Subject: A four-blade folding pocket knife for our mail-order list

Hello,

We sell tools to whittlers, model makers and gardeners. Many of them carry two or three small knives, and we want to offer them one folding pocket knife with four blades. Two should be alike, with straight edges of at least 35 mm, so that one can be kept keen. The other two are for detail, one with a fine point and one with a slanted corner, each with at least 30 mm of edge.

It goes out in our gift tin, which has room for 100 x 26 x 15 mm. It should weigh no more than 90 g. To be legal to carry in Britain it must fold, must not lock open, and must have no cutting edge over 76 mm. Shut, no edge or point may stick out.

A thumbnail should open any blade with 5 to 20 N, and no blade may fall open in a pocket. Somebody leaning on a hard cut puts about 100 N on the edge, sometimes right at the tip. Each blade should stand 5,000 openings. The knife lives with sweat, damp pockets and wet wood, and must not rust.

It is also a present, so it should look traditional: a pale, pearly handle with bright metal ends, and a place on the face for two engraved initials 3 mm high.

We expect to sell 50,000 a year, and need it for £8 or less ex works.

Our maker is a general cutlery firm. It has machining, moulding, laser cutting, forging, presses, heat treatment, welding, grinding, plating and hand finishing, and the usual suppliers of castings, turned parts, sheet, bar, wire and plastics.

Regards,
Purchasing

---

**What the brief comes down to**

The hard part is four useful blades in 15 mm of thickness. The load that matters is 100 N at the tip of the longest blade. It tries to push the blade past its open position, and something small near the pivot has to stop it. Since the knife may not lock, whatever holds a blade open must also let it go by hand.

**Fitting four blades into the tin**

| Layout | At the brief's limits | Verdict |
|---|---|---|
| All four at one end, each in its own slot | Four 2 mm slots, three 1 mm dividers and two 3 mm sides make 17 mm | Too thick |
| Two at each end in two layers, meeting in the middle | In a 100 mm handle the pivots are about 87 mm apart. Half of that, less 16 mm of tang, leaves 27 mm of edge | Too short |
| Two at each end in two layers, lying past each other | Two 3 mm slots, one 1 mm divider and two 3 mm sides make 13 mm | Chosen |

The pivots are 77 mm apart, and the blades reach 61, 55.5 and 52.7 mm from them. Shut, two blades share each slot. Each is therefore ground away to one side, to 1.5 mm at its root against 2.96 mm at the tang, and bent slightly toward its own wall. The thick root of one lies beside the thin end of the other, with about 0.4 mm between them.

The tall sheepfoot blades lie next to the centre liner and the small blades outside them. All the nail nicks can then face outward. A sheepfoot's nick shows about 2 mm beyond the small blade's back.

**Holding a blade without locking it**

A friction joint loosens with wear and then lets a blade fall open. A sprung ball for each blade needs four more mechanisms. A back spring pressing on a flat of the tang holds the blade both open and shut. One spring on a centre pin serves the blades at both ends of its layer, so two springs do for four blades. That also serves the cost.

- The tang's flats lie 3.6 mm from the pivot and its round end 4.25 mm, so turning a blade lifts the spring by 0.65 mm.
- Each arm is preloaded by 1.4°, or 0.94 mm at the pivot. I estimate 180 N on the tang, to be tested.
- The flat ends 2.1 mm behind the pivot. At the pen blade's nick that gives 180 × 2.1 / 33 = 11 N, and with friction about 13 N.
- Each arm tapers from 5.5 mm at the pin to 2.9 mm, which spreads the bending. At full lift the force rises to 180 × 1.59 / 0.94 = 300 N. At the pin hole that is about 300 × 38.5 / 13.5 = 860 MPa, so the spring is hardened to 48 HRC, where 420 yields near 1,300 MPa.

**The open stop under a hard cut**

The blade's shoulder butts against the end of the spring. The shoulder's foot is undercut by 0.3 mm, so it bears at the top, 6.5 mm from the pivot. With 100 N at the sheepfoot's tip the stop carries 100 × 61 / 6.5 = 940 N. This runs along the spring into the 2.4 mm centre pin, in double shear: 940 / 9.05 = 104 MPa. The springs' own pull, some 310 N on the outer section, brings that to √(470² + 310²) / 4.52 = 125 MPa. Quarter-hard brass wire yields near 160 MPa in shear, so it stands. The pivot pin sees no more, and soft 430 wire yields at about the same stress.

Of the blades' roots, the pen blade's is the most highly stressed: about 600 MPa. Hardened 420 yields near 1,400 MPa, so the root holds even if the choil's notch doubles the stress.

**A handle that the springs try to bend**

Four arms at 180 N pull the centre pin toward the back with 720 N, and the pivots hold the ends. Each outer liner takes some 310 N of it. That bends it to about 350 MPa, and to about 600 MPa with every blade half open. Annealed stainless yields near 250 MPa, so the liners are full-hard 301 strip, with a yield strength of at least 965 MPa.

The scales total about 3.1 cm³. In steel they would add 20 g and take the knife to 100 g. Plastic keeps it inside the limit. Real shell has to be sorted and cut by hand, so the cost aim rules it out, and pearl acetate takes its place.

**Pieces, materials and processes**

At 50,000 knives a year press tools pay, so most metal pieces start as blanks or wire.

| Piece | No. | Material | Process, and what it asks |
|---|---|---|---|
| Sheepfoot, pen and coping blades | 2, 1, 1 | Stainless 420, 55 HRC | Blanked, bent, drilled, nicked, hardened, ground. The 2.5 mm hole is narrower than the strip is thick, so it is drilled, not pierced |
| Back spring | 2 | Stainless 420, 48 HRC | Flat wire, set edgewise, drilled, tapered, hardened; faces and seats ground |
| Outer liner, 0.8 mm | 2 | Stainless 301, full hard | Pierced and blanked in one stroke, then countersunk |
| Centre liner, 1 mm | 1 | Stainless 301, full hard | Pierced and blanked in one stroke |
| Bolsters | 2 left, 2 right | Stainless 430 | Blanked, coined, spot welded; flat underside |
| Scales | 2 | Pearl acetate | Routed from sheet, as the swirl comes from the block; flat back |
| Shield | 1 | Nickel silver | Blanked and coined; takes engraving |
| Pivot pin | 2 | Soft stainless 430 | Headed wire; hardly shows in a bolster of the same steel |
| Centre pin, scale pin | 1, 4 | Brass C260 | Headed wire |

The sheepfoot blade is one piece used twice, turned over for the other end. Sheet, wire and pearl block are bought in.

The scale pins go through one scale and its liner only, because a through pin there would block the blades. Their tails sit 0.1 mm below the liner's inner face.

**Building it up from the rear**

1. Weld the bolsters to the outer liners and drill them through the liners' holes.
2. Glue the shield into the front scale, glue on the scales, and rivet the scale pins.
3. Stand the pivot pins in the rear side. Add a sheepfoot and the coping blade, a spring, the centre liner, the pen blade and the other sheepfoot, the second spring, and the front side. Oil the tangs.
4. Clamp the springs in until their holes line up, and drive the centre pin.
5. Rivet the pivots over a shim, which leaves 0.04 mm of play beside the tangs. Spin the centre pin's head to a depth stop, to spare the plastic. Grind and buff the handle.

**Check against the brief**

| Target | Verdict |
|---|---|
| Tin, 100 × 26 × 15 mm | Met: 90.3 × 22.9 × 13.0 mm, with shut blades |
| 90 g | Met: 80 g |
| Edges of 35 and 30 mm | Met: 44 mm on the pair, 40 and 37 mm on the others |
| Folds, no lock, edge under 76 mm | Met: the longest edge is 44 mm, and the springs let every blade fold by hand |
| Nothing sharp outside when shut | Met: the points lie about 1.5 mm or more inside the handle's edge |
| 5 to 20 N at the nail, no blade falling open | To be tested; estimated at 10 to 13 N, and the same force keeps a blade shut |
| 100 N on the edge | Pins and blade roots met by calculation; the pen blade's fine point, the spring under the stop's load and the wear of the stop to be tested |
| 5,000 openings | To be tested |
| No rust | To be tested; the steels are stainless, but the brass will dull |
| Pearly handle, bright ends | Met: pearl acetate and polished stainless |
| Initials 3 mm high | Met: a field of 8.0 × 6.2 mm |
| £8 | Not costed. Served by acetate, shared springs, the repeated blade and press tools |

Trade-offs I accept:

- A push on the back of an open blade will fold it.
- The shut sheepfoot blades stand nearly 8 mm out of the handle, and the hand feels them in a long cut.
- The open stop bears on a narrow strip, which will bed in.
- The springs work at a high stress.
- While a blade is part open, the end of its spring stands proud of the back.

design.py (build123d, millimetres) builds the pieces and their assembly, and ends with product, the parts list, where each made piece names the folder of its shop programs. Its other words: bodies: what moves as one, the first standing still; joins: how the copies of a body hold; joints: a tree, each at 0 in the pose drawn; holds_by: the pair that keeps a setting, or hand, or load; stops: copies that meet at the end of a range; followers: pushed along until they touch; order: each copy with the way it comes from, and how far; show: about six seconds of the product at work; stands: false if it is held, hung or bolted down; set: formed after fitting; limbs: a latch, tab or flap that bends as part of its piece; yearly: how many are made in a year; spec: the ratings, loads, sizes and flows of such a product; tolerances: datums, sizes and fits that matter, by piece.

FILE: design.py
from functools import cache
from math import asin, degrees, radians, sqrt, tan
from types import SimpleNamespace as Sizes

from build123d import *


# Handle in plan: the pivots lie on the x axis, the hollow back toward +y
END_X, END_LEAN, END_BULGE = 45, 0.9, 0.5
BACK_Y, BACK_R, BACK_CORNER = 5.3, 600, 3
BELLY_Y, BELLY_R, BELLY_CORNER = -8.4, 240, 2.2
MID_Y, MID_R = (BACK_Y + BELLY_Y) / 2, 2 / (1 / BACK_R + 1 / BELLY_R)
CROWN_R, EDGE_R = 40, 1.7
SEAM_X, SEAM_ANGLE, GLUE = 31, 6, 0.15
WELL_X, WELL_R = 27, 1  # the centre liner is cut away between the tangs
WELL_FLOOR_X, WELL_DEPTH = 24.5, 5.5  # room for the crinked sheepfoot blades
SHIELD_AT, SHIELD_A, SHIELD_B, SHIELD_END_R = (-12.4, -1.4), 4.7, 3.8, 3.2
SHIELD_RIM, SHIELD_LINE, SHIELD_COIN = 0.45, 0.25, 0.1
SHIELD_T = 0.8

# The stack, from the rear side up
SIDE_T, SLOT = 2.2, 3
LINER_T, DIVIDER_T = 0.8, 1  # outer and centre liners, of full-hard strip: they bend against both springs
PLAY = 0.04  # beside tangs and springs: the pivots are riveted over a shim
TANG_T = SPRING_T = SLOT - PLAY
LOWER = SIDE_T + LINER_T
UPPER = LOWER + SLOT + DIVIDER_T
FRONT = UPPER + SLOT + LINER_T
THICK = FRONT + SIDE_T

# Pins: place, wire, hole, and head, which fills a 90 degree countersink
PIVOT = Sizes(x=38.5, y=0, d=2.4, hole=2.5, head=3.3)
CENTRE = Sizes(x=0, y=2.5, d=PIVOT.d, hole=PIVOT.hole, head=2.9)
RIVET = Sizes(x=25.8, y=-0.4, d=1.6, hole=1.7, head=2.4)
RIVET_SUNK = 0.1  # below the liner's inner face, clear of the blades

# Tang. A blade has its pivot at the origin, its tip toward +x and its back toward +y
SPINE, SHOULDER = 6.5, 4.5
TANG_FLAT, TANG_R, TANG_CORNER, HOLLOW = 3.6, 4.25, 0.5, (4, -3)  # flats hold open and shut, the round end lifts the spring
RELIEF = 0.3  # the shoulder's foot is undercut both ways: the spring bears behind the pivot and turns the blade against its stop
OPEN = degrees(asin(PIVOT.x / BACK_R))  # an open blade runs on in line with the back

# Back spring: two arms that taper from the centre pin. It is drawn as it sits; free, each arm lies further toward its tang
SPRING_H, ARM_X = 5.5, 2  # its height at the pin, and where the arms begin
SEAT, BLEND_R = 14, 15  # the ground flat for tang and kick, and the radius behind it
LIFT = degrees((TANG_R - TANG_FLAT) / PIVOT.x)  # degrees that an arm rises from a tang's flat to its round end
PRELOAD = 1.4  # degrees from an arm's free shape to a tang's flat: about 180 N on the tang, and 13 N at the nick
ARM_RANGE = [-1.1, 1.2]  # an arm falls until it meets its tang, and can be prised off it

# Blades. plunge: where the flanks begin; crink: the sideways bend there; shut: angle between back and seat when the kick rests on it
EDGE_ANGLE, KICK_R, CHOIL_R = 20, 1.5, 0.8
ROOT_T, HEEL_T, TIP_T = 1.5, 0.65, 0.25  # what the flat grind leaves: the back at the plunge, and the edge before it is sharpened
PLUNGE_ANGLE, PLUNGE_R, PLUNGE_STEP = 50, 0.5, 0.1  # on the side of the crink the plunge all but fades at the back
NICK_R, NICK_DEPTH, NICK_ANGLE = 40, 0.55, 22
SHEEPFOOT = Sizes(kick=13.1, choil=(15.3, -2.5), plunge=16, heel=(16.8, -4.3), belly=0,
                  nose=[(38, SPINE), (49.6, 5.7), (58.1, 0), (61, -7.2)], nick=(37.9, 5.4), nick_side=1,
                  shut=8.5, crink=0.7)
PEN = Sizes(kick=10.5, choil=(13.3, 1.2), plunge=14, heel=(15.1, -1.5), belly=1,
            nose=[(35.5, SPINE), (46, 4.6), (55.5, -1.2)], nick=(32.8, 5.6), nick_side=-1,
            shut=4, crink=0.3)
COPING = Sizes(kick=10.9, choil=(14.2, 0.9), plunge=15.4, heel=(15.8, -1.4), belly=0,
               nose=[(47.8, SPINE), (52.7, -1.5)], nick=(40, 5.7), nick_side=-1,  # its nick faces the rear
               shut=2.5, crink=0.3)

# Tolerances: pin holes, the ground thickness of tangs and springs, and the edges on which these bear
HOLE_BAND = {"size": "H12", "position": 0.1}
FACE_BAND, EDGE_BAND = 0.01, 0.1


def arc_point(x, y0, radius):
    """The point at x on one of the handle's arcs."""
    return Vector(x, y0 + radius - sqrt(radius**2 - x**2))


def crown_z(x, y, off=0):
    """Height over the liner of a side's crown, or of a face that lies off above it."""
    across = MID_R - Vector(x, y - MID_Y - MID_R).length
    return SIDE_T - CROWN_R + sqrt((CROWN_R + off) ** 2 - across**2)


def places(pin):
    return [(x, pin.y) for x in sorted({-pin.x, pin.x})]


@cache
def handle_outline():
    back = [arc_point(k * (END_X - END_LEAN), BACK_Y, BACK_R) for k in (-1, 0, 1)]
    belly = [arc_point(k * END_X, BELLY_Y, BELLY_R) for k in (1, 0, -1)]
    with BuildSketch() as outline:
        with BuildLine():
            ThreePointArc(back)
            SagittaArc(back[-1], belly[0], END_BULGE)
            ThreePointArc(belly)
            SagittaArc(belly[-1], back[0], END_BULGE)
        make_face()
        fillet(outline.vertices().group_by(Axis.Y)[-1], BACK_CORNER)
        fillet(outline.vertices().group_by(Axis.Y)[0], BELLY_CORNER)
    return outline.sketch


def make_outer_liner():
    with BuildPart() as liner:
        extrude(handle_outline(), LINER_T, dir=(0, 0, 1))
        for pin in (PIVOT, CENTRE):
            with Locations(places(pin)):
                Hole(pin.hole / 2)
        with Locations(Rot(Y=180)), Locations(places(RIVET)):
            CounterSinkHole(RIVET.hole / 2, RIVET.head / 2 + RIVET_SUNK, counter_sink_angle=90)
    return liner.part


def make_centre_liner():
    floor = [arc_point(k * WELL_FLOOR_X, BELLY_Y + WELL_DEPTH, BELLY_R) for k in (-1, 0, 1)]
    with BuildPart() as liner:
        with BuildSketch() as plate:
            add(handle_outline())
            with BuildLine():
                ThreePointArc(floor)
                Polyline(floor[-1], (WELL_X, BELLY_Y), (-WELL_X, BELLY_Y), floor[0])
            make_face(mode=Mode.SUBTRACT)
            fillet(plate.vertices().filter_by_position(Axis.X, -WELL_X, WELL_X), WELL_R)
        extrude(amount=DIVIDER_T)
        for pin in (PIVOT, CENTRE):
            with Locations(places(pin)):
                Hole(pin.hole / 2)
    return liner.part


@cache
def side():
    """The crowned, rounded form that a scale and its two bolsters share."""
    with BuildPart() as form:
        extrude(handle_outline(), 2 * SIDE_T, dir=(0, 0, 1))
        with Locations((0, MID_Y + MID_R, SIDE_T - CROWN_R)):
            Torus(MID_R, CROWN_R, mode=Mode.INTERSECT)
        fillet(form.faces().sort_by(Axis.Z)[-1].edges(), EDGE_R)
    return form.part


def seam(hand, gap=0):
    """The joint between scale and bolster, facing the bolster."""
    return Plane((hand * (SEAM_X - gap), 0, 0), z_dir=(hand, tan(radians(SEAM_ANGLE)), 0))


def countersunk(pin, d):
    """A shank of diameter d that rises through a side and flares to the pin's head."""
    top, r, head = crown_z(pin.x, pin.y), d / 2, pin.head / 2
    with BuildPart() as shank:
        with BuildSketch(Plane.XZ):
            Polygon((0, 0), (r, 0), (r, top - head + r), (head + 1, top + 1), (0, top + 1), align=None)
        revolve(axis=Axis.Z)
    return shank.part


def bolster(hand):
    with BuildPart() as block:
        add(side())
        split(bisect_by=seam(hand))
        add(Pos(hand * PIVOT.x, PIVOT.y) * countersunk(PIVOT, PIVOT.hole), mode=Mode.SUBTRACT)
    return block.part


def make_left_bolster():
    return bolster(-1)


def make_right_bolster():
    return bolster(1)


def make_rear_scale():  # like the front one, without a shield
    with BuildPart() as cover:
        add(side())
        for hand in (-1, 1):
            split(bisect_by=seam(hand, GLUE), keep=Keep.BOTTOM)
        add([Pos(at) * countersunk(pin, pin.hole) for pin in (RIVET, CENTRE) for at in places(pin)], mode=Mode.SUBTRACT)
    return cover.part


def oval(grow=0):
    """The shield's outline of four arcs."""
    side_r = (SHIELD_A**2 + SHIELD_B**2 - 2 * SHIELD_A * SHIELD_END_R) / (2 * (SHIELD_B - SHIELD_END_R))
    corner = sqrt((side_r + grow) ** 2 - (side_r - SHIELD_B) ** 2)
    with BuildSketch() as outline:
        with BuildLine():
            SagittaArc((-corner, 0), (corner, 0), SHIELD_B + grow)
            mirror(about=Plane.XZ)
        make_face()
        fillet(outline.vertices(), SHIELD_END_R + grow)
    return outline.sketch


def make_front_scale():
    with BuildPart() as cover:
        add(make_rear_scale())
        extrude(Pos(*SHIELD_AT, SIDE_T - SHIELD_T) * oval(GLUE), SIDE_T, dir=(0, 0, 1), mode=Mode.SUBTRACT)
    return cover.part


def make_shield():
    with BuildPart() as shield:
        extrude(oval(), SHIELD_T, dir=(0, 0, 1))
        fillet(shield.edges().group_by(Axis.Z)[-1], SHIELD_COIN)
        with BuildSketch(Plane.XY.offset(SHIELD_T)):  # coined border
            add(oval(-SHIELD_RIM))
            add(oval(-SHIELD_RIM - SHIELD_LINE), mode=Mode.SUBTRACT)
        extrude(amount=-SHIELD_COIN, mode=Mode.SUBTRACT)
    return shield.part


def flush_pin(pin, shank):
    """A pin whose head is dressed flush with a side, and whose shank stands out below it."""
    with BuildPart() as rivet:
        add(Pos(Z=shank) * countersunk(pin, pin.d))
        add(Pos(-pin.x, -pin.y, shank) * side(), mode=Mode.INTERSECT)
        extrude(rivet.faces().sort_by(Axis.Z)[0], shank)
    return rivet.part


def through_pin(pin):
    with BuildPart() as rivet:
        add(flush_pin(pin, FRONT - THICK / 2))
        mirror(about=Plane.XY)
    return rivet.part


def make_pivot_pin():
    return through_pin(PIVOT)


def make_centre_pin():
    return through_pin(CENTRE)


def make_scale_pin():
    with BuildPart() as rivet:
        add(flush_pin(RIVET, LINER_T - RIVET_SUNK))
        Cone(RIVET.head / 2, RIVET.d / 2, (RIVET.head - RIVET.d) / 2, align=(Align.CENTER, Align.CENTER, Align.MIN))  # in the liner
    return rivet.part


def on_arm(x, y):
    """A point of the lifted right arm, given by the x and y at which it meets an open blade."""
    pin = Vector(CENTRE.x, CENTRE.y)
    return (Vector(x, y).rotate(Axis.Z, OPEN) + (PIVOT.x, PIVOT.y) - pin).rotate(Axis.Z, LIFT) + pin


def spring_outline():
    """On an open or shut blade an arm lies flush with the back."""
    corner, nose, seat = on_arm(SHOULDER, SPINE), on_arm(SHOULDER, TANG_FLAT), on_arm(-SEAT, TANG_FLAT)
    with BuildSketch() as outline:
        with BuildLine():
            RadiusArc(corner, (0, BACK_Y), BACK_R)
            Polyline(corner, nose, seat)
            mirror(about=Plane.YZ)
            ThreePointArc(seat, (0, BACK_Y - SPRING_H), (-seat.X, seat.Y))
        make_face()
        fillet(outline.vertices().filter_by_position(Axis.X, -PIVOT.x, PIVOT.x), BLEND_R)
    return outline.sketch


def make_back_spring():
    with BuildPart() as spring:
        extrude(spring_outline(), SPRING_T, dir=(0, 0, 1))
        with Locations(places(CENTRE)):
            Hole(CENTRE.hole / 2)
    return spring.part


def cutting_edge(b):
    with BuildLine() as line:
        SagittaArc(b.heel, b.nose[-1], -b.belly) if b.belly else Line(b.heel, b.nose[-1])
    return line.edge()


def blade_outline(b):
    lever = sqrt(TANG_R**2 - TANG_FLAT**2)
    flat = [(-lever, TANG_FLAT), (SHOULDER + RELIEF, TANG_FLAT - RELIEF)]  # on the spring when open
    rest = [Vector(x, -TANG_FLAT).rotate(Axis.Z, -b.shut) for x in (-lever, -lever / 2, b.kick - KICK_R, b.kick + KICK_R)]  # on it when shut
    with BuildSketch() as outline:
        with BuildLine():
            back = Polyline(*flat, (SHOULDER, SPINE), b.nose[0])
            for point in b.nose[1:]:
                back = TangentArc(back @ 1, point, tangent=back % 1) if len(b.nose) > 2 else Line(back @ 1, point)
            add(cutting_edge(b))
            Polyline(*rest[:2], HOLLOW, *rest[2:], b.choil, b.heel)
            ThreePointArc(rest[0], (-TANG_R, 0), flat[0])
        make_face()
        for points, radius in (([rest[0], *flat], TANG_CORNER), ([*rest[1:], HOLLOW], KICK_R), ([b.choil], CHOIL_R)):
            fillet([outline.vertices().sort_by_distance(Vector(p))[0] for p in points], radius)
    return outline.sketch


def crinked(b):
    """Turns the XY plane into the blade's middle plane, which lies to one side of the tang and bends further that way at the plunge."""
    return Pos(b.plunge, 0, PLUNGE_STEP + ROOT_T / 2) * Rot(Y=b.crink) * Pos(-b.plunge, 0)


def flank(b, face):
    """The upper (1) or lower (-1) flat-ground side, from the back at the plunge: y toward the tip, z out of the blade."""
    corners = [(b.plunge, SPINE, ROOT_T), (*b.heel, HEEL_T), (*b.nose[-1], TIP_T)]
    back, heel, tip = ((crinked(b) * Pos(x, y, face * t / 2)).position for x, y, t in corners)
    out = face * (heel - back).cross(tip - back)
    return Plane(back, x_dir=Vector(1, 0).cross(out), z_dir=out)


def nick_plane(b):
    """The wall that the nail pulls on, from the middle of its lip: y out of the blade, z toward the cutting edge."""
    lip, ahead = (flank(b, b.nick_side).intersect(Axis((b.nick[0] + step, b.nick[1]), (0, 0, 1))) for step in (0, b.nick_side))
    return Plane(lip, x_dir=ahead - lip, z_dir=Vector(0, -1).rotate(Axis((0, 0), ahead - lip), -NICK_ANGLE))


def blade(b):
    """Ground to one side and crinked, so that two blades from opposite ends pass each other in one slot."""
    edge = crinked(b) * cutting_edge(b).trim(-0.01, 1.03)
    rise, length = 4 * tan(radians(EDGE_ANGLE)), b.nose[-1][0]
    with BuildPart() as knife:
        extrude(blade_outline(b), TANG_T, both=True)
        with Locations((b.plunge + 1, 0)):  # only the crinked blade reaches below the tang
            Box(length, length, SLOT, align=(Align.MAX, Align.CENTER, Align.MAX), mode=Mode.SUBTRACT)
        Hole(PIVOT.hole / 2)
        with BuildSketch(*[flank(b, face).location * Plane.YZ.location for face in (1, -1)]) as wheel:  # its dressed corner leaves the plunge
            Polygon((0, 0), (length, 0), (length, 2 * SLOT), (-2 * SLOT / tan(radians(PLUNGE_ANGLE)), 2 * SLOT), align=None)
            fillet(wheel.vertices().sort_by_distance((0, 0))[0], PLUNGE_R)
        extrude(amount=length, both=True, mode=Mode.SUBTRACT)
        with BuildSketch(Plane(edge @ 0, x_dir=-crinked(b).z_axis.direction, z_dir=edge % 0)), Locations((0, -0.02)):  # edge bevels
            Polygon((0, 0), (-rise, 4), (-rise, -1), (rise, -1), (rise, 4), align=None)
        sweep(path=edge, mode=Mode.SUBTRACT)
        with BuildSketch(nick_plane(b)), Locations((0, NICK_R - NICK_DEPTH)):  # nail nick
            Circle(NICK_R)
        extrude(amount=2, mode=Mode.SUBTRACT)
    return knife.part


def make_sheepfoot_blade():
    return blade(SHEEPFOOT)


def make_pen_blade():
    return blade(PEN)


def make_coping_blade():
    return blade(COPING)


def fits(datums, bores, faces=()):
    """A piece's tolerances: its datums, its pin holes, and its plane faces as (point, plus or minus)."""
    holes = [{"at": list(at), **HOLE_BAND} for at in bores]
    return {"datums": [list(at) for at in datums], "features": holes + [{"at": list(at), "place": band} for at, band in faces]}


def blade_fits(b):
    z = TANG_T / 2
    inner, outer = ((SHOULDER, 0, z + k * b.nick_side * z) for k in (-1, 1))
    bore, shoulder, flat = (0, 0, z), (SHOULDER + RELIEF / 3, SPINE - 1, z), (0, TANG_FLAT - RELIEF / 3, z)
    kick = Vector(b.kick - KICK_R / 2, -TANG_FLAT, z).rotate(Axis.Z, -b.shut)
    return fits([inner, bore, shoulder], [bore], [(outer, FACE_BAND), *[(at, EDGE_BAND) for at in (shoulder, flat, kick)]])


def spring_fits():
    bore = (CENTRE.x, CENTRE.y, SPRING_T / 2)
    edges = [(hand * at.X, at.Y, SPRING_T / 2) for at in (on_arm(0, TANG_FLAT), on_arm(SHOULDER, SPINE - 1)) for hand in (1, -1)]  # seats and ends
    face = (ARM_X, CENTRE.y)
    return fits([(*face, SPRING_T), bore, edges[0]], [bore], [((*face, 0), FACE_BAND), *[(at, EDGE_BAND) for at in edges]])


def plate_fits(pin, z):
    bores = [(*at, z) for at in places(CENTRE) + places(pin)]
    return fits([(0, 0, 0), *bores[:2]], bores)


OVER = Location((0, 0, THICK), (0, 180, 0))  # turns the front side into the rear one, and the right end into the left
BLADES = [  # end: 1 right, -1 left; folded: degrees in from the handle's axis
    Sizes(joint="front sheepfoot", copy="Sheepfoot blade-1", shape=SHEEPFOOT, end=1, spring="Back spring-2", arm="spring arm 1", folded=73),
    Sizes(joint="rear sheepfoot", copy="Sheepfoot blade-2", shape=SHEEPFOOT, end=-1, spring="Back spring-1", arm="spring arm 2", folded=116),
    Sizes(joint="pen", copy="Pen blade-1", shape=PEN, end=-1, spring="Back spring-2", arm="spring arm 3", folded=73),
    Sizes(joint="coping", copy="Coping blade-1", shape=COPING, end=1, spring="Back spring-1", arm="spring arm 4", folded=110.5),
]

if __name__ == "__main__":
    liner, spring, sheepfoot = make_outer_liner(), make_back_spring(), make_sheepfoot_blade()
    left, right, pivot_pin, scale_pin = make_left_bolster(), make_right_bolster(), make_pivot_pin(), make_scale_pin()
    lower, upper = ((PIVOT.x, PIVOT.y, z + PLAY / 2) for z in (LOWER, UPPER))
    assembly = Compound(children=[
        OVER * Location((0, 0, FRONT - LINER_T)) * liner,  # Outer liner-1
        Location((0, 0, FRONT - LINER_T)) * liner,  # Outer liner-2
        Location((0, 0, UPPER - DIVIDER_T)) * make_centre_liner(),  # Centre liner-1
        OVER * Location((0, 0, FRONT)) * left,  # Left bolster-1
        Location((0, 0, FRONT)) * left,  # Left bolster-2
        OVER * Location((0, 0, FRONT)) * right,  # Right bolster-1
        Location((0, 0, FRONT)) * right,  # Right bolster-2
        OVER * Location((0, 0, FRONT)) * make_rear_scale(),  # Rear scale-1
        Location((0, 0, FRONT)) * make_front_scale(),  # Front scale-1
        Location((*SHIELD_AT, THICK - SHIELD_T)) * make_shield(),  # Shield-1
        *[Location((0, 0, z + PLAY / 2)) * spring for z in (LOWER, UPPER)],  # Back spring
        Location(upper, -BLADES[0].folded) * sheepfoot,  # Sheepfoot blade-1
        OVER * Location(upper, -BLADES[1].folded) * sheepfoot,  # Sheepfoot blade-2
        OVER * Location(lower, -BLADES[2].folded) * make_pen_blade(),  # Pen blade-1
        Location(lower, -BLADES[3].folded) * make_coping_blade(),  # Coping blade-1
        *[Location((*at, THICK / 2)) * pivot_pin for at in places(PIVOT)],  # Pivot pin
        Location((CENTRE.x, CENTRE.y, THICK / 2)) * make_centre_pin(),  # Centre pin-1
        *[turn * Location((*at, FRONT - LINER_T + RIVET_SUNK)) * scale_pin for turn in (OVER, Location()) for at in places(RIVET)],  # Scale pin
    ])

SHUT_AT = {b.joint: b.folded + OPEN + b.shape.shut - 180 for b in BLADES}  # the kick meets the spring
OPEN_AT = {b.joint: b.folded + OPEN for b in BLADES}  # the shoulder meets the spring's end
ABOVE, BELOW = ({"from": [0, 0, way], "travel": 15} for way in (1, -1))
HARD = {"material": "stainless steel 420", "finish": "polished stainless steel"}
STAINLESS = {"material": "stainless steel 430", "finish": "polished stainless steel"}
ROLLED = {"material": "stainless spring steel 301", "finish": "polished stainless steel"}
PEARL = {"material": "acetate", "finish": "#e4e6e2 plastic"}  # sliced from a swirled pearl block
BRASS = {"material": "brass C260", "finish": "brass"}  # quarter-hard rivet wire to ASTM B134

product = {
    "name": "Four-blade congress pocket knife",
    "yearly": 50000,
    "pieces": {
        "Sheepfoot blade": {"folder": "sheepfoot_blade", **HARD},
        "Pen blade": {"folder": "pen_blade", **HARD},
        "Coping blade": {"folder": "coping_blade", **HARD},
        "Back spring": {"folder": "back_spring", **HARD},
        "Outer liner": {"folder": "outer_liner", **ROLLED},
        "Centre liner": {"folder": "centre_liner", **ROLLED},
        "Left bolster": {"folder": "left_bolster", **STAINLESS},
        "Right bolster": {"folder": "right_bolster", **STAINLESS},
        "Front scale": {"folder": "front_scale", **PEARL},
        "Rear scale": {"folder": "rear_scale", **PEARL},
        "Shield": {"folder": "shield", "material": "nickel silver", "finish": "nickel silver"},
        "Pivot pin": {"folder": "pivot_pin", **STAINLESS, "set": True},
        "Centre pin": {"folder": "centre_pin", **BRASS, "set": True},
        "Scale pin": {"folder": "scale_pin", **BRASS, "set": True},
    },
    "bodies": {"handle": ["Outer liner-1"], **{b.joint: [b.copy] for b in BLADES}},
    "joins": [
        *[[f"{hand} bolster-{n}", f"Outer liner-{n}", "weld"] for hand in ("Left", "Right") for n in (1, 2)],  # spot welds
        ["Rear scale-1", "Outer liner-1", "glue"], ["Front scale-1", "Outer liner-2", "glue"], ["Shield-1", "Front scale-1", "glue"],
        *[[f"Scale pin-{n}", "Outer liner-1" if n < 3 else "Outer liner-2", "stake"] for n in (1, 2, 3, 4)],
        ["Pivot pin-1", "Left bolster-2", "stake"], ["Pivot pin-2", "Right bolster-2", "stake"],
        ["Centre pin-1", "Rear scale-1", "stake"], ["Centre pin-1", "Front scale-1", "stake"],  # spun to a depth stop, not hammered
    ],
    "joints": [{"name": b.joint, "type": "hinge", "on": "handle", "moves": b.joint, "at": [b.end * PIVOT.x, PIVOT.y, THICK / 2], "axis": [0, 0, b.end],
                "range": [SHUT_AT[b.joint], OPEN_AT[b.joint]], "holds_by": [b.arm, b.copy]} for b in BLADES],
    "stops": [{"joint": b.joint, "at": at[b.joint], "between": [b.copy, b.arm]} for b in BLADES for at in (SHUT_AT, OPEN_AT)],
    "limbs": [{"name": b.arm, "of": b.spring, "box": [[ARM_X if b.end > 0 else -END_X, BELLY_Y, -1], [END_X if b.end > 0 else -ARM_X, 2 * BACK_Y, THICK]],
               "at": [CENTRE.x, CENTRE.y, SPRING_T / 2], "axis": [0, 0, b.end], "range": ARM_RANGE} for b in BLADES],
    "followers": [{"joint": b.arm, "between": [b.arm, b.copy], "toward": -1} for b in BLADES],

    "order": [
        {"put": ["Outer liner-1"]},
        {"put": ["Left bolster-1", "Right bolster-1"], **BELOW},  # welded, then drilled through the liner's holes
        {"put": ["Rear scale-1"], **BELOW},
        {"put": ["Scale pin-1", "Scale pin-2"], **BELOW},  # the ready head lies in the scale, on the anvil; the tail is peened into the liner
        {"group": "inlaid scale", "steps": [{"put": ["Front scale-1"]}, {"put": ["Shield-1"], **ABOVE}]},
        {"group": "front side", "steps": [
            {"put": ["Outer liner-2"]},
            {"put": ["Left bolster-2", "Right bolster-2"], **ABOVE},
            {"put": ["@inlaid scale"], **ABOVE},
            {"put": ["Scale pin-3", "Scale pin-4"], **ABOVE}]},
        {"put": ["Pivot pin-1", "Pivot pin-2"], **BELOW},
        {"put": ["Sheepfoot blade-2", "Coping blade-1"], **ABOVE},  # the tangs are oiled
        {"put": ["Back spring-1"], **ABOVE},
        {"put": ["Centre liner-1"], **ABOVE},
        {"put": ["Pen blade-1", "Sheepfoot blade-1"], **ABOVE},
        {"put": ["Back spring-2"], **ABOVE},
        {"put": ["@front side"], **ABOVE},
        {"put": ["Centre pin-1"], **BELOW},  # a clamp bends the springs in until it finds their holes; then all three pins are riveted, and the handle is ground and buffed
    ],
    "show": [
        {"move": SHUT_AT, "seconds": 1.5},
        {"move": {joint: OPEN_AT[joint] for joint in ("front sheepfoot", "rear sheepfoot")}, "seconds": 1.5},
        {"move": SHUT_AT, "seconds": 1},
        {"move": {joint: OPEN_AT[joint] for joint in ("pen", "coping")}, "seconds": 1.5},
        {"move": dict.fromkeys(OPEN_AT, 0), "seconds": 1},
    ],
    "tolerances": {
        "Sheepfoot blade": blade_fits(SHEEPFOOT), "Pen blade": blade_fits(PEN), "Coping blade": blade_fits(COPING), "Back spring": spring_fits(),
        **dict.fromkeys(("Outer liner", "Centre liner"), plate_fits(PIVOT, LINER_T / 2)),
        **dict.fromkeys(("Front scale", "Rear scale"), plate_fits(RIVET, SIDE_T / 2)),
        **{name: {"features": [{"at": [pin.d / 2, 0, 1], "size": "h10"}]} for name, pin in (("Pivot pin", PIVOT), ("Centre pin", CENTRE), ("Scale pin", RIVET))},
    },
    "stands": False,  # it is held in the hand
    "spec": {"size": [None, None, THICK], "grams": 80, "loads": [{"joint": b.joint, "newtons": 100} for b in BLADES]},  # a hard cut
}
